Subject: Current transformers for our metering panels

Hello,

We build low voltage switchboards and need a measuring current transformer that goes over a busbar and feeds an energy meter. We expect to take 50,000 a year. It is a middle-priced product: customers are billed on its reading, but we buy against competing offers.

The ratio is 250/5 A at 50 Hz, class 0.2S to IEC 61869-2 with a burden of 1 VA, and security factor 5 to protect the meter. The system voltage is 660 V, with a test of 3 kV for a minute. The boards are rated for 15 kA for one second.

Most bars are 40 x 10 mm. Some are 30 x 10 or 30 x 5, and some boards have one round cable of up to 30 mm. The bar is dead during fitting and can be unbolted at one end. The transformer must hold itself on the bar, using only a screwdriver. Everything included, it may be 70 mm wide, 60 mm along the bar and 110 mm high, and weigh 300 g.

The base must also take our present accessories. The panel feet need slots of 13.6 x 2.2 mm, centred 22 mm either side of the middle and 2.8 mm above the base. The rail clip needs two hooked channels, open at the base from 19.3 to 21.8 mm either side of the middle, undercut outward to 23.6 mm and 3.6 mm deep.

Meter wires are 1.5 to 4 mm2 and may arrive from the front or the rear. Our fitters tighten terminals to 1.2 N m. They must be able to short the secondary without disturbing the meter's wires. The terminals must be covered, nothing may come loose and get lost when they are opened, and the utility must be able to seal them with 1 mm wire. We want finger safety to IP20 once they are covered.

The boards stand indoors, at -10 to 40 °C.

Regards,
Purchasing, switchboard division

**Design reasoning**

**What the meter asks of the core**

The ratio fixes fifty turns round a single primary conductor. The burden of 1 VA at 5 A is 0.04 ohm, and I expect about 0.045 ohm from the warm winding. The core must therefore induce 5 x 0.085 = 0.43 V.

Class 0.2S allows 10 minutes of phase error at rated current and still counts at 1% of it, where the limit is 30 minutes. That rules out two easy answers. A split core would spare the fitter from unbolting the bar, but a joint of only 0.01 mm counts as 0.01 x 120,000 = 1,200 mm of extra core, against a real path of 165 mm. The customer can unbolt the bar, so the ring stays whole. Grain-oriented steel is the cheaper material, but at 1% current the flux is only 0.007 T, and there I need a permeability of about 30,000. Steel has nowhere near that. I choose annealed nanocrystalline ribbon.

The section is 2.8 x 25 mm, of which about 55 mm2 is metal. Flux density is 0.43 / (4.44 x 50 x 50 x 55e-6) = 0.70 T. At a permeability of 120,000 the core takes about 0.54 ampere-turns of the 250, which is 7.4 minutes. The limit is reached at about 90,000, so every core is tested after its anneal. The ribbon saturates near 1.2 T, so the secondary stops following at roughly 5 x 1.2 / 0.7 = 8.6 A, well below the 25 A of security factor 5.

**A thin, tall ring**

The 40 mm bar sets the bore and the 70 mm width limit sets the outside. A square section of the same area would be 8.4 x 8.4 mm. With a bore of 49.7 the finished coil would then measure 49.7 + 16.8 + 3.9 = 70.4 mm before it had a case. The tall section gives a coil of 59.2 mm and a case of 62.

Stress costs this ribbon its permeability, so the core lies free in two flame-retardant nylon cups, 0.65 thick, on dabs of soft silicone. The cups carry the pull of the winding and keep the wire off the ribbon's edges. The winding is three 0.8 mm wires in hand, 1.51 mm2 together, at 3.3 A/mm2. Its 150 wires lie side by side in one layer: at 0.9 each they need 135 mm of the 147 mm round the bore. One wire of the same section would be 1.4 mm thick and make the coil 2.4 mm wider round the same tunnel. Polyester tape covers the winding. I leave out varnish, which could creep into the core.

**Holding a bar from outside the ring**

The window is stepped: 40.5 x 11, 31 x 21 and 16 x 31, with a 31 mm circle. The 40 mm and the 30 mm bars each have their own ledge, and the cable has the circle.

A clamp screw above the window would have to pass through the coil. I therefore put one screw outside each face, 21.1 mm from the middle, in a boss on the case. This makes the product 50.3 mm deep over the corners of the screws' nuts, which the 60 allows.

Each screw is M4 and runs in a thin bought nut, held between two ledges of the boss. The lowest target is a 30 x 5 bar, whose top lies 27.5 above the base. The nut's top is at 68.6, and the cap's floor adds 2.2 under the screw, so a 40 mm screw just fills the nut there.

The weight is trivial for a clamp; the fitter's hand sets the load. At 0.5 N m an M4 thread gives 0.5 / (0.2 x 0.004) = 625 N. A nylon cap insulates the screw from the bar. The screw's tip is upset to 5.1 mm, so the cap's floor sees 31 MPa; a plain 4 mm end would give 50. The 40 mm bar rests on about 25 mm2 at each face, at 25 MPa. These seats are level for 4.5 mm only. Further in the window widens, so the load goes into the face walls and not into the joint between the shells.

**Closing the case round the coil**

A solid casting is the classic choice. But about 110 cm3 of filled resin is 185 g, core and copper add 110 and the metal fittings about 25, which is over the limit. I prefer a hollow case of two shells in 30% glass-filled, flame-retardant nylon. The shells are alike, so one mould serves 100,000 a year. It opens along the window's axis, with at least 0.5 degree of draft on the outer walls and the coil's room, and one side pin forms the screw's hole.

Half of each seam carries a tongue and the other half a rebate, so a half turn pairs them. The tongues are melted in ultrasonically with 0.25 mm of interference over 1.2 mm. Screws would leave the tunnel's seam open between bar and winding. Even so, I don't rely on the weld alone: two turns of polyester film line the coil's bore, and from the seam it is 15 mm round the film's end. A foam ring at each end of the coil, squeezed from 1.5 to about 1 mm, keeps it from rattling.

**Wires, shorting link and seals**

Each terminal is a 1.6 mm strip of nickel-plated brass with two M4 screws, one at the front port and one at the rear. One takes the meter's wire and the other is free for a shorting link. The strip is blanked, tapped and bent in a progressive die, with collars that deepen the thread to 2.4 mm. Four ears hold the strip in grooves of the case. The sides of its pocket stop it turning: they meet the strip near its ends, about 29 mm apart, where 1.2 N m becomes a pair of 42 N forces.

The terminal screws are bought with captive washer and clamp plate. Five turns raise the screw 3.5 mm and the plate 2.6, which opens channels 3.4 high. A solid 4 mm2 wire is 2.3 across.

An 8 mm screw would come out past about eight turns, with its washer and plate. I take a 10 mm one, which stands 10 - 2.2 - 2.4 = 5.4 mm below the strip's collar, and have its last millimetre pinched once it is in. The other 4.4 mm allow six turns. The pinch isn't drawn, so the model's screws still run out.

A port with an open throat of 10 x 5 mm would let a fingertip touch the terminal, even beside a wire, which takes only about 4 of the 10 mm. The terminal carries 0.2 V in service, but an open secondary is dangerous. A 1 mm web therefore parts each throat into two holes of 4.5 x 5, one for each channel of the plate. The test finger's tip has a radius of 4 mm, so it sinks 4 - √(4² - 2.5²) = 0.9 mm into a hole. The terminal lies 1.7 mm behind the hole's mouth.

A moulded nylon cover closes each terminal. Loose lids would get lost, so each turns on two pins and opens 122 degrees, where it leans past centre on the rating panel. Two snap beads hold it shut. The seal wire passes through an eye in the case and over the cover's free end.

**Order of assembly**

The tested core goes into its cups and is wound, taped and lined. The sleeved leads are soldered to the bare terminals in a jig, then the terminal screws go in and a pair of jaws pinches their ends. The rear shell follows with its pad. The covers' pins are set in its windows, and the front shell traps covers and terminals. After welding, the nuts slide into their bosses, and the screws, with caps pressed on, run in from below and pin them. Ratio, polarity and insulation are tested last.

**Against the brief**

- Class 0.2S: calculated at 7.4 of 10 minutes at rated current. The ratio error, limited to 0.2% there, has still to be worked out from the core's losses; both are to be tested over the whole range.
- Security factor 5: met by calculation. 15 kA for one second: to be tested.
- 3 kV: to be tested. The face gives about 18 mm from window to port, where I want 14.
- Bars and cable: met for size, and a screwdriver is enough; the lasting hold is open, as told below. A 30 mm bar thinner than 5 mm is out of the clamp's reach when lying flat, and so is a cable thinner than 10 mm.
- Size: met, at 62 of 70 mm wide, 50.3 of 60 deep and 96.5 of 110 high with the screws fully raised.
- Mass: met, at about 220 of 300 g.
- Feet and rail clip: slots and channels are drawn to the given sizes, but draft changes them by up to 0.3 mm along their depth. The foot slots narrow inward to 13.3 x 1.9 mm, which misses the given size: they must start wider, or the buyer must confirm that the feet still go in. The fit of both is to be tested.
- Wires and shorting: met. The 1.2 N m is to be tested.
- Nothing to lose: met for the covers, which stay on their pins, but open for the terminal screws. The pinched ends that are to stop them after six turns, where a wire needs five, aren't in the model yet. Whether a pinched end withstands a fitter's 1.2 N m is to be tested.
- Seals: the wire fits, but each cover has two 2.8 mm square holes on its hinge line, about 2 mm to the side of the screw heads. Whether a bent tool can loosen a screw through them is to be tested; if so, the case needs a wall between hole and head.
- IP20: met by calculation. At the ports, wired or empty, the test finger stops 1.7 - 0.9 = 0.8 mm short of the terminal, or 0.45 mm with the play of strip and plate taken up.
- -10 to 40 °C: to be tested. The winding loses 25 x 0.045 = 1.1 W, for an estimated rise of 15 K.
- Cost: not costed.

Some weak spots stay open. Warm nylon relaxes under the clamps, so the screws need retightening in service. The buyer has yet to say whether that will do; otherwise the clamps need a spring. The corner of the nut's slot may reach an estimated 76 MPa locally, too much for damp nylon under a standing load. It needs a radius or a thicker ledge before release, and is still to be tested. The side wall thins to about 0.8 mm beside the coil, so the weld is interrupted there for 13 mm. The welding horn bears 17.5 mm from the seam, and its settings must be proved on first samples.

design.py (build123d, millimetres) builds the pieces and their assembly, and ends with product, the parts list, where each made piece names the folder of its shop programs. Its other words: bodies: what moves as one, the first standing still; joins: how the copies of a body hold; joints: a tree, each at 0 in the pose drawn; after: joints that move first; holds_by: the pair that keeps a setting, or hand, or load; stops: copies that meet at the end of a range; followers: pushed along until they touch; order: each copy with the way it comes from, and how far; show: about six seconds of the product at work; comes_out: pulls right out; pushed: stays until it is moved on; in_place: wound, tied or threaded where it sits; limbs: a latch, tab or flap that bends as part of its piece; yearly: how many are made in a year; spec: the ratings, loads, sizes and flows of such a product; tools: tool points with their payload; harnesses: wires and cables with their ends, holds and runs, cut to length.

FILE: design.py
"""Window-type low voltage current transformer, 250/5 A, class 0.2S, 1 VA."""
from math import atan2, cos, degrees, radians, sin, tan

from build123d import *


# Case. Heights are above the base; depths are from the seam between the shells.
WIDTH, HEIGHT, DEPTH = 62, 78, 35
FACE = DEPTH / 2
CORNER_R, EDGE_R, BLEND_R = 1.8, 0.9, 0.4
DRAFT, SHOULDER_DRAFT, SHOULDER = 0.5, 2.5, 9
WALL, FACE_WALL, TUNNEL_D, RIB_W = 1.8, 2.2, 44.8, 1
TONGUE_T, TONGUE_H, REBATE_H, TONGUE_PLAY = 0.75, 1.7, 2, 0.05
WELD_H, WELD_BITE, WELD_BREAK = 1.2, 0.25, 13
ROOM = FACE - FACE_WALL
LEAN = ROOM * tan(radians(DRAFT))

# CT window for a bar 40 x 10; its other steps take bars 30 wide, lying or on edge, or a round cable
AXIS_Z, CABLE_D, BAR_T = 33, 31, 10
WINDOW_STEPS, STEP_CHAMFER = [(40.5, 11), (31, 21), (16, 31)], 1.5
BAR_SEAT = 4.5

# Grooves round the window and the corners
OCTAGON_W, OCTAGON_H, OCTAGON_CUT = 52, 48, 14
GROOVE_W, GROOVE_DEEP = 1.2, 0.5
LINE_COUNT, LINE_PITCH, LINE_DEEP, LINE_END = 5, 8, 0.1, 7

# Slots for panel feet, hooked channels for a rail clip
FOOT_X, FOOT_Z, FOOT_W, FOOT_H = 22, 2.8, 13.6, 2.2
CHANNEL = [(19.3, -1), (21.8, -1), (21.8, 0.7), (23.6, 2.7), (23.6, 3.6), (19.3, 3.6)]
SKID_X = 13.5

# Notch and eye for the seal wire, which loops over the cover's free end through the notches in the rim
SEAL_X, SEAL_Z, SEAL_D, SEAL_WEB = 28.5, 65.9, 2.3, 2
NOTCH_R, NOTCH_FLARE, NOTCH_BLEND = 1.4, 16, 1.5

# Bar clamp, ISO metric M4 x 0.7
THREAD_D, PITCH, THREAD_CLEAR = 4, 0.7, 4.4
OVER_BOSSES, BOSS_W, BOSS_Z, BOSS_NOSE_Z, BOSS_TOP, LEDGE = 47, 10.2, 63.6, 70.6, 76.4, 2
NUT_AF, NUT_H, NUT_SLOT = 7, 2, 2.5  # the slot takes the thickest nut, 2.2
NUT_Z = BOSS_NOSE_Z - LEDGE - NUT_H
CLAMP_Y, CLAMP_TOP, CLAMP_L, TIP_CHAMFER = 21.1, 94.2, 40, 0.45
CAP_D, CAP_H, CAP_Z = 6.7, 9, 52
FORK_MOUTH, BOSS_BLEND = 4.2, 1
FORK_THROAT, DRIVE_W, DRIVE_DEEP = 3, 0.6, 1.4
NUT_PLAY, CAP_GRIP, TIP_D, TIP_H, TIP_R, DIMPLE_D, DIMPLE_H = 0.15, 0.05, 5.1, 3, 0.2, 1.5, 0.3
CLAMP_BACK = BOSS_Z - CAP_Z - CAP_H - BOSS_BLEND / 3
CLAMP_TRAVEL = CLAMP_TOP - NUT_Z  # until it leaves the nut; it still fills the nut on a bar 30 x 5

# Terminals, M4, for wires of 1.5 to 4 mm2
PORT_X, PORT_Z = 19.5, 69.7
PORT_MOUTH, PORT_THROAT, THROAT_L = (14, 9, 3), (10, 5, 1.2), 1.4
PLATE_Z, PLATE_L, PLATE_T, PLATE_H, DIVIDER_W = 67.9, 8, 0.5, 1.3, 0.8
PLATE_W, PLATE_CUT, CHANNEL_W = 9.6, 0.7, 4.2  # wider behind its front edge
SCREW_Y, HEAD_D, HEAD_H, HEAD_R = 11, 7, 2.6, 1.4
SCREW_L, SCREW_TURNS, NECK_D, NECK_L, RECESS = 10, 5, 3.4, 2.3, (4.2, 1, 1.8)
WASHER_D, WASHER_T, WASHER_SPLIT, CAPTIVE_D = 7, 0.9, 0.3, 3.6
TERMINAL_T, COLLAR_H, EAR_OUT, EAR_L, EAR_Y = 1.6, 0.8, 1.2, 4, 6
TAG_ROOT, TAG_W, TAG_R, TAG_DROP, TAG_HOLE, TAG_HOLE_DROP = 2.8, 5, 1.3, 8.2, 2.2, 5.6
POCKET_W, POCKET_H, TIP_SLOT, SEAT_PLAY = 10.4, 10.3, 6.2, 0.25
TERMINAL_W, TERMINAL_L, TERMINAL_Z = PLATE_W, 2 * SCREW_Y + PLATE_L, PLATE_Z - TERMINAL_T
SCREW_OUT, PLATE_SLACK = SCREW_L - WASHER_T - PLATE_H, NECK_L - WASHER_T - PLATE_T

# Covers and their wells
PANEL_X, WELL, WELL_FLARE = 7.4, 14.7, 0.5
SCOOP_Z, SCOOP_X, SCOOP_TOP = 69.2, 28.8, 72.4  # the scoop's crest lies behind the cover's lip
WELL_FLOOR, BARRIER_X, TROUGH_Z = 70, 25.7, 69.1
HINGE_X, HINGE_Z, HINGE_W, HINGE_H = 12.4, 75.3, 2, 2.4
COVER_IN, COVER_OUT, COVER_W, COVER_T, COVER_R = 8.5, 30.4, 28.8, 1.3, 0.6
COVER_HOLE, COVER_HOLE_Y = 2.8, 11.4
LIP_Z, LIP_T, LIP_LEAN = 73.3, 1.1, 0.1
ENTRY_X, ENTRY_SECTIONS = 27.6, [(WELL, 3.2, 75.2), (WELL + 0.7, 3.1, 76.6), (FACE, 2.8, 77.2)]
PIN_D, PIN_L, PIN_LEAD, LUG_R, LUG_T, LUG_DRAFT = 1.8, 1.7, 0.3, 1.6, 1.3, 3.5
BEAD_X, BEAD_Z, BEAD_D, BEAD_TIP, BEAD_H, CATCH_R, CATCH_T = 27.1, 70.2, 1.3, 0.2, 0.7, 0.7, 1.1
COVER_OPEN = round(2 * degrees(atan2(HINGE_X - PANEL_X - LEAN, HEIGHT - HINGE_Z)))

# Coil: 0.7 T in the core at the rated burden. Annealed and free of stress in its cups, the core has a
# permeability of 120,000 or more there, which is 7 minutes of phase against the class's 10.
PRIMARY_A, SECONDARY_A = 250, 5
TURNS = PRIMARY_A // SECONDARY_A
CORE_ID, CORE_OD, CORE_H, CORE_PLAY = 49.7, 55.3, 25, 0.2
CUP_T, CUP_R, CUP_DRAFT, CUP_SWELL = 0.65, 0.2, 0.6, 0.05  # damp and warm, a cup grows toward the core's bore
RIM_PLAY = 0.3  # a cup narrows toward its floor and shrinks in the cold, and must not pinch the core
WIRE_D, STRANDS, LAYER, WINDING_GAP = 0.8, 3, 0.9, 10
WRAP_T, LEAD_ANGLE, LEAD_HOLE, COIL_PLAY = 0.1, 14, 5, 0.25
LINER_T, LINER_L = 0.15, 30
PAD_ID, PAD_OD, PAD_T = 46, 57, 1.5  # squeezed to 1
CORE_BUILD, COIL_BUILD = (CORE_OD - CORE_ID) / 2, CUP_T + LAYER + WRAP_T
COIL_R, BORE_R = CORE_OD / 2 + RIM_PLAY + COIL_BUILD, CORE_ID / 2 - CUP_SWELL - RIM_PLAY - COIL_BUILD
SHELF_X, SIDE_TOP = PORT_X - POCKET_W / 2 - FACE_WALL, SEAL_Z - NOTCH_R - FACE_WALL

UP = (Align.CENTER, Align.CENTER, Align.MIN)
DOWN = (Align.CENTER, Align.CENTER, Align.MAX)
STANDING = (Align.CENTER, Align.MIN)


def case_body(inset=0.0):
    """Half of the case as a solid, the seam on XY and the face up; with inset, the floor of its grooves."""
    with BuildPart() as body:
        with BuildSketch():
            with Locations((0, HEIGHT / 2)):
                RectangleRounded(WIDTH - 2 * inset, HEIGHT - 2 * inset, CORNER_R - inset)
            if not inset:
                with Locations((0, SEAL_Z)), PolarLocations(SEAL_X, 2):
                    add(seal_notch(), mode=Mode.SUBTRACT)
                fillet([v for v in vertices() if abs(v.X) > SEAL_X and abs(v.Y - SEAL_Z) < 2 * NOTCH_R], NOTCH_BLEND)
        extrude(amount=SHOULDER, taper=DRAFT)
        extrude(faces().sort_by(Axis.Z)[-1], FACE - SHOULDER - inset, taper=SHOULDER_DRAFT)
        fillet(edges().group_by(Axis.Z)[-1], EDGE_R - inset)
    return body.part


def seal_notch():
    """A vee with a round floor about the origin, open toward +X."""
    apex = NOTCH_R / sin(radians(NOTCH_FLARE))
    spread = 2 * apex * tan(radians(NOTCH_FLARE))
    with BuildSketch() as notch:
        Polygon((-apex, 0), (apex, -spread), (apex, spread), align=None)
        fillet(vertices().sort_by(Axis.X)[0], NOTCH_R)
    return notch.sketch


def window_outline(grow=0.0):
    with BuildSketch() as outline:
        with Locations((0, AXIS_Z)):
            for w, h in WINDOW_STEPS:
                Rectangle(w, h)
            Circle(CABLE_D / 2)
        # the inner corners of the widest step
        chamfer(vertices().group_by(lambda v: abs(v.Y - AXIS_Z))[0].group_by(lambda v: abs(v.X))[0], STEP_CHAMFER)
        if grow:
            offset(amount=grow)
    return outline.sketch


def window_relief():
    # The window widens toward the seam, so the bar lies on a level seat in each face wall, clear of the weld
    with BuildPart() as relief:
        with BuildSketch(Plane.XY.offset(FACE - BAR_SEAT)):
            add(window_outline())
        extrude(amount=BAR_SEAT - FACE, taper=-DRAFT)
    return relief.part


def shell_grooves():
    """Fine lines that run from the octagon round the corners, then the octagon and its two bands."""
    with BuildSketch() as octagon:
        with Locations((0, AXIS_Z)):
            Rectangle(OCTAGON_W, OCTAGON_H)
        chamfer(vertices(), OCTAGON_CUT)
    with BuildPart() as grooves:
        with BuildSketch(Plane.XY.offset(LINE_END)):
            with Locations((0, AXIS_Z)), GridLocations(0, LINE_PITCH, 1, LINE_COUNT):
                Rectangle(WIDTH, GROOVE_W)
            add(octagon.sketch, mode=Mode.SUBTRACT)
        extrude(amount=FACE)
        add(case_body(LINE_DEEP), mode=Mode.SUBTRACT)
        with BuildSketch(Plane.XY.offset(SHOULDER)):
            offset(octagon.sketch, GROOVE_W, kind=Kind.INTERSECTION)
            with Locations((0, AXIS_Z)), GridLocations(0, OCTAGON_H + GROOVE_W, 1, 2):
                Rectangle(WIDTH, GROOVE_W)
            add(octagon.sketch, mode=Mode.SUBTRACT)
        extrude(amount=FACE)
        add(case_body(GROOVE_DEEP), mode=Mode.SUBTRACT)
    return grooves.part


def room_outline():
    # Inside the outer wall, clear of foot slots, seal notches and wells
    side, foot_x, foot_z = WIDTH / 2 - WALL, FOOT_X - FOOT_W / 2 - WALL, FOOT_Z + FOOT_H / 2 + WALL
    seal_x, shelf_z = SEAL_X - NOTCH_R - WALL, TERMINAL_Z - WALL
    panel_x, floor_z = PANEL_X - WELL_FLARE - WALL, WELL_FLOOR - WALL
    with BuildSketch() as outline:
        Polygon((0, WALL), (foot_x, WALL), (foot_x, foot_z), (side, foot_z), (side, SIDE_TOP), (seal_x, SIDE_TOP),
                (seal_x, shelf_z), (SHELF_X, shelf_z), (SHELF_X, floor_z), (panel_x, floor_z),
                (panel_x, HEIGHT - WALL), (0, HEIGHT - WALL), align=None)
        mirror(about=Plane.YZ)
        fillet(vertices(), WALL / 3)
    return outline.sketch


def coil_room():
    # Side walls and the tunnel's corners give way to the coil; those corners and two ribs centre it
    with BuildPart() as room:
        with BuildSketch():
            add(room_outline())
            with Locations((0, AXIS_Z)):
                Circle(COIL_R + COIL_PLAY)
        extrude(amount=ROOM, taper=DRAFT)
        with BuildSketch():
            add(window_outline(WALL))
            with Locations((0, AXIS_Z)):
                Circle(TUNNEL_D / 2, mode=Mode.INTERSECT)
        extrude(amount=ROOM, taper=-DRAFT, mode=Mode.SUBTRACT)
        fillet(edges().group_by(Axis.Z)[-1], BLEND_R)
        with BuildPart(mode=Mode.SUBTRACT):
            with BuildSketch(Plane.XY.offset(2 * REBATE_H)), Locations((0, AXIS_Z)):
                Rectangle(RIB_W, TUNNEL_D)
            extrude(amount=ROOM, taper=-DRAFT)
            chamfer(edges().group_by(Axis.Z)[0].filter_by(Axis.X), WALL)
    return room.part


def terminal_wells():
    rest_x, rest_z = PORT_X + POCKET_W / 2, HEIGHT - COVER_T - LEAN
    with BuildPart() as wells:
        # the cover's well: a barrier that it rests on, a trough for its catches, a finger scoop under its lip
        for depth, flare in ((0, WELL_FLARE), (WELL, 0)):
            with BuildSketch(Plane.XY.offset(depth)):
                Polygon((PANEL_X - flare, WELL_FLOOR), (rest_x, WELL_FLOOR), (rest_x, rest_z), (BARRIER_X, rest_z),
                        (BARRIER_X, TROUGH_Z), (SCOOP_X, TROUGH_Z), (SCOOP_X, SCOOP_TOP - flare),
                        (WIDTH / 2, SCOOP_Z - flare), (WIDTH / 2 + WALL + flare, SCOOP_Z - flare),
                        (WIDTH / 2 + WALL + flare, HEIGHT + WALL + flare), (PANEL_X - flare, HEIGHT + WALL + flare), align=None)
                if depth:
                    offset(amount=-LEAN, kind=Kind.INTERSECTION)
        loft(ruled=True)
        # notch in the rim, with a ramp that leads the cover's snap bead in
        for depth, width, floor in ENTRY_SECTIONS:
            with BuildSketch(Plane.XY.offset(depth)), Locations((ENTRY_X, HEIGHT)):
                Rectangle(width, 2 * (HEIGHT - floor))
        loft(ruled=True)
        # the bead's recess; terminal pocket with a slot for the screws, grooves for the ears, way for the tag
        with Locations((BEAD_X, BEAD_Z, WELL)):
            Cone(BEAD_D / 2, BEAD_TIP / 2, BEAD_H, align=UP)
        with BuildSketch(), Locations((PORT_X, TERMINAL_Z - LEAN)):
            Rectangle(POCKET_W, POCKET_H, align=STANDING)
            Rectangle(TIP_SLOT, 3 * WALL)
        extrude(amount=ROOM, taper=DRAFT)
        with BuildSketch(), Locations((PORT_X, TERMINAL_Z - LEAN)):
            Rectangle(TERMINAL_W + 2 * (EAR_OUT + SEAT_PLAY), TERMINAL_T + 2 * SEAT_PLAY, align=STANDING)
        extrude(amount=EAR_Y + EAR_L / 2 + SEAT_PLAY, taper=DRAFT)
        with BuildSketch(), Locations((PORT_X, PLATE_Z - TAG_DROP)):
            Rectangle(TAG_ROOT + TAG_R + TERMINAL_T + SEAT_PLAY, TAG_DROP, align=Align.MIN)
        extrude(amount=TAG_W / 2 + SEAT_PLAY)
        mirror(about=Plane.YZ)
    return wells.part


def face_openings():
    with BuildPart() as openings:
        # wire funnel; a web parts its throat, so a fingertip stops short of the terminal
        with BuildSketch(Plane.XY.offset(ROOM)), Locations((PORT_X, PORT_Z)):
            RectangleRounded(*PORT_THROAT)
            Rectangle(RIB_W, PORT_MOUTH[1], mode=Mode.SUBTRACT)
        extrude(amount=THROAT_L)
        for depth, size in ((ROOM + THROAT_L, PORT_THROAT), (FACE, PORT_MOUTH)):
            with BuildSketch(Plane.XY.offset(depth)), Locations((PORT_X, PORT_Z)):
                RectangleRounded(*size)
        loft()
        # window for the cover's pin
        with BuildSketch(Plane.XY.offset(WELL)), Locations((HINGE_X, HINGE_Z - HINGE_W / 2)):
            Rectangle(HINGE_W, HINGE_H, align=STANDING)
        extrude(amount=FACE - WELL)
        # seal eye
        with Locations((SEAL_X, SEAL_Z)):
            Cylinder(SEAL_D / 2, SEAL_WEB, align=UP)
        # foot slot and clip channel
        with BuildSketch(Plane.XY.offset(FACE)), Locations((FOOT_X, FOOT_Z)):
            Rectangle(FOOT_W, FOOT_H)
        extrude(amount=WALL - FACE, taper=DRAFT)
        with BuildSketch():
            Polygon(*CHANNEL, align=None)
        extrude(amount=FACE, taper=-DRAFT)
        mirror(about=Plane.YZ)
    return openings.part


def seam_outline(side, grow=0.0, short=0.0):
    # One side of the room with half of each wall, except beside the coil and at the terminal
    with BuildSketch() as outline:
        offset(room_outline(), TONGUE_T + grow)
        add(window_outline(WALL - TONGUE_T - grow), mode=Mode.SUBTRACT)
        with Locations((side * WIDTH / 2, AXIS_Z)):
            Rectangle(WIDTH - 2 * short, 2 * HEIGHT, mode=Mode.INTERSECT)
            Rectangle(3 * WALL, WELD_BREAK + 2 * short, mode=Mode.SUBTRACT)
        with Locations((side * WIDTH / 2, SIDE_TOP - WALL - short)):
            Rectangle(WIDTH - 2 * (SHELF_X - WALL / 2 - short), HEIGHT, align=STANDING, mode=Mode.SUBTRACT)
    return outline.sketch


def seam_rebate():
    with BuildPart() as rebate:
        extrude(seam_outline(-1), REBATE_H)
    return rebate.part


def seam_tongue(bite):
    # A shear joint: the tip leads into the other shell's rebate, the root is thicker by the bite and melts in
    mouth = coil_room().faces().sort_by(Axis.Z)[0]
    with BuildPart() as tongue:
        for height, grow in ((TONGUE_H, -TONGUE_PLAY), (WELD_H, bite)):
            with BuildSketch():
                add(seam_outline(1, grow, TONGUE_PLAY))
                add(mouth, mode=Mode.SUBTRACT)
            extrude(amount=-height)
    return tongue.part


def shell_outside():
    """The shell before it is hollowed."""
    nose = OVER_BOSSES / 2
    with BuildPart() as shell:
        add(case_body())
        # webs across the seal notches
        with BuildSketch(), Locations((0, HEIGHT / 2)):
            RectangleRounded(WIDTH, HEIGHT, CORNER_R)
        extrude(amount=SEAL_WEB, taper=DRAFT)
        # window
        extrude(window_outline(), FACE, mode=Mode.SUBTRACT)
        fillet(faces().sort_by(Axis.Z)[-1].inner_wires().edges(), BLEND_R)
        # clamp boss
        with BuildSketch(Plane.XY.offset(FACE)), Locations((0, BOSS_Z)):
            Rectangle(BOSS_W, BOSS_TOP - BOSS_Z, align=STANDING)
        extrude(amount=nose - FACE, taper=DRAFT)
        front = faces().filter_by(Plane.XY).sort_by(Axis.Z)[-2]
        fillet(front.inner_wires().sort_by(Axis.Y)[-1].edges().sort_by(Axis.Y)[:-1], BOSS_BLEND)
        # its two sloping cheeks, and two forked ledges with the nut's slot between them
        with BuildSketch(Plane.YZ):
            Polygon((BOSS_TOP, FACE), (BOSS_TOP, nose), (BOSS_NOSE_Z, nose), align=None)
        extrude(amount=BOSS_W, both=True, mode=Mode.SUBTRACT)
        with BuildSketch(Plane.XY.offset(FACE)), Locations((0, BOSS_NOSE_Z)):
            Rectangle(NUT_AF + NUT_PLAY, BOSS_W, align=STANDING)
        extrude(amount=nose - FACE, taper=-DRAFT, mode=Mode.SUBTRACT)
        # the forks' throats are narrower than the screw, which so pins the nut in its slot
        with BuildSketch(Plane.XZ):
            with Locations((0, CLAMP_Y)):
                Circle(THREAD_CLEAR / 2)
                Rectangle(FORK_THROAT, nose - CLAMP_Y, align=STANDING)
            with Locations((0, nose)):
                RegularPolygon(FORK_MOUTH / 2, 4)
        extrude(amount=-HEIGHT, mode=Mode.SUBTRACT)
        with BuildSketch(Plane.XY.offset(CLAMP_Y)), Locations((0, BOSS_Z + LEDGE)):
            Rectangle(NUT_AF + NUT_PLAY, NUT_H, align=STANDING)
        extrude(amount=nose - CLAMP_Y, mode=Mode.SUBTRACT)
        # seat for a nut ISO 4035 M4
        with BuildSketch(Plane.XZ.offset(LEDGE - BOSS_NOSE_Z)), Locations((0, CLAMP_Y)):
            RegularPolygon((NUT_AF + NUT_PLAY) / 2, 6, major_radius=False, rotation=30)
            Rectangle(NUT_AF + NUT_PLAY, NUT_AF, align=STANDING)
        extrude(amount=NUT_SLOT, mode=Mode.SUBTRACT)
        # skids that level the drafted base
        with BuildSketch(Plane.XY.offset(SHOULDER)), GridLocations(2 * SKID_X, 0, 2, 1):
            Rectangle(RIB_W, WALL, align=STANDING)
        extrude(amount=FACE - SHOULDER, taper=DRAFT)
        add(shell_grooves(), mode=Mode.SUBTRACT)
        add(face_openings(), mode=Mode.SUBTRACT)
    return shell.part


def make_shell():
    """Front and rear shell are alike. They are drawn as moulded, so each tongue's bite lies in the other's wall."""
    with BuildPart() as shell:
        add(shell_outside())
        for hollow in (coil_room(), window_relief(), terminal_wells(), seam_rebate()):
            add(hollow, mode=Mode.SUBTRACT)
        add(seam_tongue(WELD_BITE))
    return shell.part


def make_cover():
    """The hinge is the Y axis; the lip lies toward +X."""
    tail, tip, bead = COVER_IN - HINGE_X, COVER_OUT - HINGE_X, (BEAD_X - HINGE_X, BEAD_Z - HINGE_Z)
    top, under, low = HEIGHT - HINGE_Z, HEIGHT - COVER_T - HINGE_Z, LIP_Z - HINGE_Z
    side = Plane.XZ.offset(COVER_W / 2)
    with BuildPart() as cover:
        with BuildSketch(Plane.XZ):
            Polygon((tail, top), (tail, under), (tip - LIP_T - LIP_LEAN, under), (tip - LIP_T, low),
                    (tip - LIP_T / 2, low), (tip, low + COVER_R), (tip - LIP_LEAN, top), align=None)
        extrude(amount=COVER_W / 2, both=True)
        fillet(edges().group_by(Axis.Z)[-1], COVER_R)
        with Locations((0, 0, top)), GridLocations(0, 2 * COVER_HOLE_Y, 1, 2):
            Box(COVER_HOLE, COVER_HOLE, COVER_T, align=DOWN, mode=Mode.SUBTRACT)
        # hinge lug with its pin, springy catch with its bead
        with BuildPart():
            for at, r, thick in (((0, 0), LUG_R, LUG_T), (bead, CATCH_R, CATCH_T)):
                length = under - at[1]
                root = r + length * tan(radians(LUG_DRAFT))
                with BuildSketch(side), Locations(at):
                    Circle(r)
                    Polygon((-r, 0), (r, 0), (root, length), (-root, length), align=None)
                extrude(amount=-thick)
            with Locations(side):
                Cylinder(PIN_D / 2, PIN_L, align=UP)
                chamfer(edges().sort_by(Axis.Y)[0], PIN_LEAD)
                with Locations(bead):
                    Cone(BEAD_D / 2, BEAD_TIP / 2, BEAD_H, align=UP)
            mirror(about=Plane.XZ)
    return cover.part


def make_cap():
    floor = CLAMP_TOP - CLAMP_L - CAP_Z
    with BuildPart() as cap:
        with BuildSketch(Plane.XY.offset(CAP_H)):
            Circle(CAP_D / 2)
        extrude(amount=-CAP_H, taper=DRAFT)
        fillet(edges().sort_by(Axis.Z)[0], BLEND_R)
        with Locations((0, 0, CAP_H)):
            Hole((TIP_D - CAP_GRIP) / 2, CAP_H - floor)
        # the bore opens above the tip's seat
        with BuildSketch(Plane.XY.offset(floor + TIP_H)):
            Circle((TIP_D - CAP_GRIP) / 2)
        extrude(amount=CAP_H, taper=-2 * DRAFT, mode=Mode.SUBTRACT)
        fillet(faces().filter_by(Plane.XY).sort_by(Axis.Z)[1].edges(), TIP_R)
        # a dimple keeps the gate's scar off the bar
        Cylinder(DIMPLE_D / 2, DIMPLE_H, align=UP, mode=Mode.SUBTRACT)
    return cap.part


def make_clamp_screw():
    """Headless and slotted, so it enters the nut from below; its tip is the origin."""
    with BuildPart() as screw:
        Cylinder(THREAD_D / 2, CLAMP_L, align=UP)
        chamfer(edges().sort_by(Axis.Z)[-1], TIP_CHAMFER)
        # an upset, knurled tip spreads the thrust over the cap's floor and keeps the cap on
        Cylinder(TIP_D / 2, TIP_H, align=UP)
        fillet(edges().filter_by(GeomType.CIRCLE).group_by(SortBy.RADIUS)[-1], TIP_R)
        with Locations((0, 0, CLAMP_L)):
            Box(THREAD_D, DRIVE_W, DRIVE_DEEP, align=DOWN, mode=Mode.SUBTRACT)
    return screw.part


def flange(width, thick, radius, drop):
    """A right-angled bend that starts at x = 0 of a sheet lying on XY, and ends drop below it."""
    with BuildPart() as bent:
        with BuildSketch(Plane.XZ):
            with Locations((0, -radius)):
                Circle(radius + thick)
                Circle(radius, mode=Mode.SUBTRACT)
                Rectangle(radius + thick, radius + thick, align=Align.MIN, mode=Mode.INTERSECT)
            with Locations((radius, -drop)):
                Rectangle(thick, drop - radius, align=Align.MIN)
        extrude(amount=width / 2, both=True)
    return bent.part


def make_terminal():
    """A strip with two tapped collars, four ears and a solder tag."""
    with BuildPart() as terminal:
        with BuildSketch():
            Rectangle(TERMINAL_W, TERMINAL_L)
            chamfer(vertices(), PLATE_CUT)
            Rectangle(TERMINAL_W, 2 * EAR_Y, mode=Mode.SUBTRACT)
            Rectangle(2 * TAG_ROOT, 2 * EAR_Y)
            with GridLocations(0, 2 * EAR_Y, 1, 2):
                RectangleRounded(TERMINAL_W + 2 * EAR_OUT, EAR_L, TERMINAL_T / 2)
        extrude(amount=TERMINAL_T)
        with Locations((TAG_ROOT, 0)):
            add(flange(TAG_W, TERMINAL_T, TAG_R, TAG_DROP))
        with BuildSketch(Plane.YZ), Locations((0, -TAG_HOLE_DROP)):
            Circle(TAG_HOLE / 2)
        extrude(amount=TERMINAL_W, mode=Mode.SUBTRACT)
        with GridLocations(0, 2 * SCREW_Y, 1, 2):
            Cylinder((THREAD_D + TERMINAL_T) / 2, COLLAR_H, align=DOWN)
            Hole(THREAD_D / 2)
    return terminal.part


def make_plate():
    """A coined channel on each side of the screw takes a wire of up to 2.6 across."""
    with BuildPart() as plate:
        Box(PLATE_W, PLATE_L, PLATE_H, align=UP)
        chamfer(edges().filter_by(Axis.Z), PLATE_CUT)
        with BuildSketch(Plane.XZ):
            with GridLocations(CHANNEL_W + DIVIDER_W, 0, 2, 1):
                Trapezoid(CHANNEL_W, PLATE_H - PLATE_T, 45, align=STANDING)
            fillet(vertices().group_by(Axis.Y)[-1], PLATE_H)
        extrude(amount=PLATE_L, both=True, mode=Mode.SUBTRACT)
        # it hangs on the screw's neck by a hole that the thread can't pass
        Cylinder(THREAD_CLEAR / 2, PLATE_H - PLATE_T, align=UP, mode=Mode.SUBTRACT)
        Hole(CAPTIVE_D / 2)
    return plate.part


def make_core():
    with BuildPart() as core:
        Cylinder(CORE_OD / 2, CORE_H)
        Hole(CORE_ID / 2)
    return core.part


def coil_layer(inner, outer):
    """A layer over one half of the core, from inner to outer above the cup's inside."""
    width, depth = COIL_R - BORE_R - 2 * COIL_BUILD, CORE_H / 2 + CORE_PLAY
    with BuildPart() as layer:
        for grow, mode in ((outer, Mode.ADD), (inner, Mode.SUBTRACT)):
            with BuildSketch(Plane.XZ), Locations(((COIL_R + BORE_R) / 2, 0)):
                Trapezoid(width + 2 * grow, depth + grow, 90 - CUP_DRAFT, align=STANDING)
                fillet(vertices().group_by(Axis.Y)[-1], CUP_R + grow)
            revolve(axis=Axis.Z, mode=mode)
    return layer.part


def make_cup():
    """Two of these meet rim to rim round the core; they bear the winding's pull and keep the wire off the ribbon's edges."""
    return coil_layer(0, CUP_T)


def make_winding():
    # the turns are drawn as one layer
    with BuildPart() as winding:
        add(coil_layer(CUP_T, CUP_T + LAYER))
        mirror(about=Plane.XY)
        # the first and last turns part between the leads
        with Locations((0, COIL_R)):
            Box(WINDING_GAP, 2 * CORE_BUILD, CORE_H - 2 * LAYER, mode=Mode.SUBTRACT)
    return winding.part


def make_wrap():
    with BuildPart() as wrap:
        add(coil_layer(CUP_T + LAYER, COIL_BUILD))
        mirror(about=Plane.XY)
        # the leads come out between laps of the tape
        with PolarLocations(COIL_R, 2, 90 - LEAD_ANGLE, 2 * LEAD_ANGLE, endpoint=True):
            Box(CORE_BUILD, LEAD_HOLE, LEAD_HOLE, mode=Mode.SUBTRACT)
    return wrap.part


def make_liner():
    """Polyester film that springs out against the coil's bore; from the tunnel's seam it is 15 round it to the coil."""
    # its two turns are drawn as one tube
    with BuildPart() as liner:
        Cylinder(BORE_R, LINER_L)
        Hole(BORE_R - LINER_T)
    return liner.part


def make_pad():
    with BuildPart() as pad:
        Cylinder(PAD_OD / 2, PAD_T, align=UP)
        Hole(PAD_ID / 2)
    return pad.part


def make_nut():
    with BuildPart() as nut:
        with BuildSketch():
            RegularPolygon(NUT_AF / 2, 6, major_radius=False, rotation=30)
        extrude(amount=NUT_H)
        Hole(THREAD_D / 2)
    return nut.part


def make_terminal_screw():
    with BuildPart() as screw:
        Cylinder(HEAD_D / 2, HEAD_H, align=UP)
        fillet(edges().sort_by(Axis.Z)[-1], HEAD_R)
        Cylinder(NECK_D / 2, NECK_L, align=DOWN)
        with Locations((0, 0, -NECK_L)):
            Cylinder(THREAD_D / 2, SCREW_L - NECK_L, align=DOWN)
        with Locations((0, 0, HEAD_H)), PolarLocations(0, 2, angular_range=180):
            Box(*RECESS, align=DOWN, mode=Mode.SUBTRACT)
    return screw.part


def make_washer():
    # drawn squeezed flat; free, its ends spring 0.9 apart
    with BuildPart() as washer:
        with BuildSketch():
            Circle(WASHER_D / 2)
            Circle(CAPTIVE_D / 2, mode=Mode.SUBTRACT)
            Rectangle(WASHER_D, WASHER_SPLIT, align=(Align.MIN, Align.CENTER), mode=Mode.SUBTRACT)
        extrude(amount=WASHER_T)
    return washer.part


SIDES = [Rot(0, 0, 0), Rot(0, 0, 180)]
UPRIGHT = Rot(90, 0, 0)
COIL = Pos(0, 0, AXIS_Z) * UPRIGHT
SCREWS = [(x, y) for x in (PORT_X, -PORT_X) for y in (-SCREW_Y, SCREW_Y)]

if __name__ == "__main__":
    shell, cover, cap, clamp_screw, nut = make_shell(), make_cover(), make_cap(), make_clamp_screw(), make_nut()
    terminal, plate, washer, screw = make_terminal(), make_plate(), make_washer(), make_terminal_screw()
    cup, pad = make_cup(), make_pad()
    assembly = Compound(children=[
        *[side * UPRIGHT * shell for side in SIDES],  # Case shell
        *[side * Pos(HINGE_X, 0, HINGE_Z) * cover for side in SIDES],  # Terminal cover
        COIL * make_core(),  # Core-1
        *[side * COIL * cup for side in SIDES],  # Core cup
        COIL * make_winding(),  # Winding-1
        COIL * make_wrap(),  # Outer wrap-1
        COIL * make_liner(),  # Bore liner-1
        *[side * COIL * Pos(0, 0, ROOM - PAD_T) * pad for side in SIDES],  # Coil pad
        *[side * Pos(PORT_X, 0, TERMINAL_Z) * terminal for side in SIDES],  # Terminal
        *[Pos(x, y, PLATE_Z) * plate for x, y in SCREWS],  # Pressure plate
        *[Pos(x, y, PLATE_Z + PLATE_H) * washer for x, y in SCREWS],  # Spring washer
        *[Pos(x, y, PLATE_Z + PLATE_H + WASHER_T) * screw for x, y in SCREWS],  # Terminal screw
        *[side * Pos(0, -CLAMP_Y, NUT_Z) * nut for side in SIDES],  # Clamp nut
        *[side * Pos(0, -CLAMP_Y, CLAMP_TOP - CLAMP_L) * Rot(0, 0, -40) * clamp_screw for side in SIDES],  # Clamp screw
        *[side * Pos(0, -CLAMP_Y, CAP_Z) * cap for side in SIDES],  # Pressure cap
    ])

PAIR, FOUR = {1: 1, 2: -1}, (1, 2, 3, 4)  # the copies' numbers; of a pair, each with the sign of its side
DEGREES_A_MM = 360 / PITCH
SEAT_X, SEAT_Z = WINDOW_STEPS[0][0] / 2 - STEP_CHAMFER, AXIS_Z - WINDOW_STEPS[0][1] / 2
THRUST = 625  # newtons, at 0.5 N m
ON_BAR = round((CAP_Z - SEAT_Z - BAR_T) * DEGREES_A_MM)
UNSCREWED = 360 * SCREW_TURNS  # the channels then stand 3.4 open
SEMS = f"terminal screw M4 x {SCREW_L} with captive spring washer and wire clamp plate (SEMS)"
LEAD_R = COIL_R - WRAP_T
LEAD_X, LEAD_Z = LEAD_R * sin(radians(LEAD_ANGLE)), AXIS_Z + LEAD_R * cos(radians(LEAD_ANGLE))

product = {
    "name": "Low voltage current transformer 250/5 A",
    "yearly": 50000,
    "pieces": {
        "Case shell": {"folder": "shell", "material": "PA6-GF30 V0", "finish": "#a4a8ab plastic"},
        "Terminal cover": {"folder": "cover", "material": "PA6 V0", "finish": "#f5685e plastic"},
        "Pressure cap": {"folder": "cap", "material": "PA6-GF30 V0", "finish": "#a4a8ab plastic"},
        "Core": {"folder": "core", "material": "nanocrystalline iron ribbon", "finish": "steel"},
        "Core cup": {"folder": "cup", "material": "PA6 V0", "finish": "white plastic"},
        "Winding": {"folder": "winding", "material": "copper winding", "finish": "copper"},
        # adhesive polyester tape
        "Outer wrap": {"folder": "wrap", "material": "insulation winding", "finish": "clear"},
        "Bore liner": {"folder": "liner", "material": "insulation winding", "finish": "white plastic"},
        "Coil pad": {"folder": "pad", "material": "foam", "finish": "black foam"},
        "Terminal": {"folder": "terminal", "material": "brass C260", "finish": "nickel", "threads": [
            {"male": False, "d": THREAD_D, "pitch": PITCH, "from": [0, y, TERMINAL_T], "to": [0, y, -COLLAR_H]}
            for y in (-SCREW_Y, SCREW_Y)]},
        "Clamp screw": {"folder": "clamp_screw", "material": "cold-heading steel C10C", "finish": "zinc steel", "threads": [
            {"male": True, "d": THREAD_D, "pitch": PITCH, "from": [0, 0, TIP_H + PITCH], "to": [0, 0, CLAMP_L]}]},
        # a thin nut: its slot keeps it from turning, and the screw from sliding out
        "Clamp nut": {"bought": "ISO4035 M4", "finish": "zinc steel"},
        # one unit: the thread is rolled after washer and plate are on, so undoing the screw lifts the plate
        "Terminal screw": {"bought": SEMS, "material": "steel", "finish": "nickel", "grams": 1.5, "threads": [
            {"male": True, "d": THREAD_D, "pitch": PITCH, "from": [0, 0, -NECK_L], "to": [0, 0, -SCREW_L]}]},
        "Spring washer": {"bought": SEMS, "material": "spring steel", "finish": "zinc steel", "grams": 0.2},
        "Pressure plate": {"bought": SEMS, "material": "steel", "finish": "zinc steel", "grams": 0.4},
    },
    "bodies": {
        "case": [],
        **{f"cover {n}": [f"Terminal cover-{n}"] for n in PAIR},
        **{f"clamp {n}": [f"Clamp screw-{n}", f"Pressure cap-{n}"] for n in PAIR},
        **{f"screw {n}": [f"Terminal screw-{n}"] for n in FOUR},
        **{f"plate {n}": [f"Pressure plate-{n}", f"Spring washer-{n}"] for n in FOUR},
    },
    "joins": [
        # ultrasonic shear weld round the tunnel and the outer wall, with a mandrel in the window and jaws round the seam
        ["Case shell-1", "Case shell-2", "weld"],
        *[["Core-1", f"Core cup-{n}", "glue"] for n in PAIR],  # dabs of soft silicone cushion the core
        ["Outer wrap-1", "Winding-1", "glue"],  # adhesive tape
        *[[f"Pressure cap-{n}", f"Clamp screw-{n}", "press"] for n in PAIR],
    ],
    "joints": [
        # the beads hold a cover only when shut; open, it leans past centre on the rating panel
        *[{"name": f"cover {n}", "type": "hinge", "on": "case", "moves": f"cover {n}", "at": [s * HINGE_X, 0, HINGE_Z],
           "axis": [0, -s, 0], "range": [0, COVER_OPEN], "holds_by": [f"Terminal cover-{n}", "Case shell-1"]}
          for n, s in PAIR.items()],
        *[{"name": f"clamp {n}", "type": "screw", "on": "case", "moves": f"clamp {n}", "at": [0, -s * CLAMP_Y, NUT_Z],
           "axis": [0, 0, -1], "pitch": PITCH, "range": [-CLAMP_BACK * DEGREES_A_MM, CLAMP_TRAVEL * DEGREES_A_MM],
           "comes_out": True}
          for n, s in PAIR.items()],
        # the screws' ends are pinched below the terminal, which isn't drawn; it stops them after six turns
        *[{"name": f"screw {n}", "type": "screw", "on": "case", "moves": f"screw {n}", "at": [x, y, PLATE_Z],
           "axis": [0, 0, 1], "pitch": PITCH, "range": [0, SCREW_OUT * DEGREES_A_MM], "comes_out": True,
           "after": {f"cover {(n + 1) // 2}": COVER_OPEN}}
          for n, (x, y) in zip(FOUR, SCREWS)],
        # the plate rides on the end of the screw's thread, and its pocket keeps it from turning
        *[{"name": f"plate {n}", "type": "slide", "on": "case", "moves": f"plate {n}", "at": [x, y, PLATE_Z],
           "axis": [0, 0, 1], "range": [0, SCREW_OUT - PLATE_SLACK]}
          for n, (x, y) in zip(FOUR, SCREWS)],
    ],
    "limbs": [{"name": f"catch {n}{end}", "of": f"Terminal cover-{n}", "range": [0, 5], "axis": [-s * e, 0, 0],
               "at": [s * BEAD_X, s * e * (COVER_W - CATCH_T) / 2, HEIGHT - COVER_T],
               "box": [[BEAD_X - HINGE_X - BEAD_D, e * COVER_W / 2 - BEAD_D, TROUGH_Z - HINGE_Z],
                       [BEAD_X - HINGE_X + BEAD_D, e * COVER_W / 2 + BEAD_D, HEIGHT - COVER_T - HINGE_Z]]}
              for n, s in PAIR.items() for end, e in (("a", -1), ("b", 1))],
    "followers": [
        *[{"joint": f"catch {n}{end}", "between": [f"catch {n}{end}", f"Case shell-{m}"], "toward": -1}
          for n in PAIR for end, m in (("a", n), ("b", 3 - n))],
        *[{"joint": f"plate {n}", "between": [f"Pressure plate-{n}", f"Terminal screw-{n}"], "pushed": True} for n in FOUR],
    ],
    "stops": [
        *[{"joint": f"cover {n}", "at": at, "between": [f"Terminal cover-{n}", "Case shell-1"]}
          for n in PAIR for at in (0, COVER_OPEN)],
        *[{"joint": f"clamp {n}", "at": -CLAMP_BACK * DEGREES_A_MM, "between": [f"Pressure cap-{n}", f"Case shell-{n}"]} for n in PAIR],
        *[{"joint": f"{joint} {n}", "at": 0, "between": [f"Pressure plate-{n}", f"Terminal-{(n + 1) // 2}"]}
          for joint in ("screw", "plate") for n in FOUR],
    ],
    "harnesses": [{"name": f"Lead {net}", "after": f"Terminal-{n}",
                   "ends": {"coil": {"on": "Winding-1", "by": "lead", "at": [s * LEAD_X, 0, LEAD_Z], "out": [s, 0, 0.4]},
                            "tag": {"on": f"Terminal-{n}", "by": "solder", "out": [-s, 0, 0],
                                    "at": [s * (PORT_X + TAG_ROOT + TAG_R), 0, TERMINAL_Z - TAG_HOLE_DROP]}},
                   "runs": [{"via": ["coil", 16, "tag"], "cover": "white sleeve"}],
                   "wires": [[net, "coil.1", "tag.1", "1.5 mm2 enamelled brown", SECONDARY_A]]}
                  for (n, s), net in zip(PAIR.items(), ("S2", "S1"))],
    "order": [
        {"group": "coil", "steps": [
            {"put": ["Core-1"]}, *[{"put": [f"Core cup-{n}"], "from": [0, -s, 0], "travel": 20} for n, s in PAIR.items()],
            {"put": ["Winding-1"], "in_place": "wound"}, {"put": ["Outer wrap-1"], "in_place": "wound"},
            {"put": ["Bore liner-1"], "in_place": "opened"}]},
        *[{"group": f"clamp {n}", "steps": [
            {"put": [f"Clamp screw-{n}"]}, {"put": [f"Pressure cap-{n}"], "from": [0, 0, -1], "travel": 10}]} for n in PAIR],
        # tags and leads are tinned in a solder pot and soldered in a jig, before screws, pads and shells go on
        {"put": ["@coil"]},
        *[{"put": [f"Terminal-{n}"], "from": [0, 0, 1], "travel": 15} for n in PAIR],
        *[{"put": [f"Terminal screw-{n}", f"Spring washer-{n}", f"Pressure plate-{n}"], "from": [0, 0, 1], "travel": 15}
          for n in FOUR],
        *[{"put": [copy], "from": [0, 1, 0], "travel": 40} for copy in ("Coil pad-2", "Case shell-2")],
        *[{"put": [copy], "from": [0, -1, 0], "travel": 40}
          for copy in ("Terminal cover-1", "Terminal cover-2", "Coil pad-1", "Case shell-1")],
        # the shells are welded, then the clamps go in
        *[{"put": [f"Clamp nut-{n}"], "from": [0, -s, 0], "travel": 15} for n, s in PAIR.items()],
        *[{"put": [f"@clamp {n}"], "from": [0, 0, -1], "travel": 32} for n in PAIR],
    ],
    "spec": {"size": [WIDTH, None, None], "grams": 220, "volts": 660, "amps": PRIMARY_A, "hz": 50, "ka": 15,
             # in a port, wired or empty, the test finger stops 0.8 short of the terminal
             "watts_lost": 1.1, "cooling": "AN", "ip": 20, "celsius": [-10, 40],
             "mates": [["Case shell-1", "CT window 40", [0, -FACE, AXIS_Z], [0, -1, 0]]],
             # both clamps are slackened, and the dead bar is unbolted at one end
             "swap": {"pull": [0, -1, 0], "grip": "Case shell-1", "release": "clamp 1", "live": False, "tools": True},
             # a clamp screw's thrust on its nut and through the bar on the window's seats, and a terminal screw's torque
             "loads": [{"on": "Clamp nut-1", "newtons": THRUST, "way": [0, 0, 1]},
                       *[{"on": "Case shell-1", "newtons": THRUST / 2, "way": [0, 0, -1],
                          "at": [s * SEAT_X, BAR_SEAT / 2 - FACE, SEAT_Z]} for s in PAIR.values()],
                       {"joint": "screw 1", "newton_metres": 1.2}]},
    "show": [
        {"move": {"clamp 1": ON_BAR, "clamp 2": ON_BAR}, "seconds": 2},
        {"move": {"cover 1": COVER_OPEN, "cover 2": COVER_OPEN}, "seconds": 1.2},
        {"move": {"screw 1": UNSCREWED, "screw 3": UNSCREWED}, "seconds": 1},
        {"move": {"screw 1": 0, "screw 3": 0}, "seconds": 1},
        {"move": {"cover 1": 0, "cover 2": 0}, "seconds": 1.2},
    ],
}
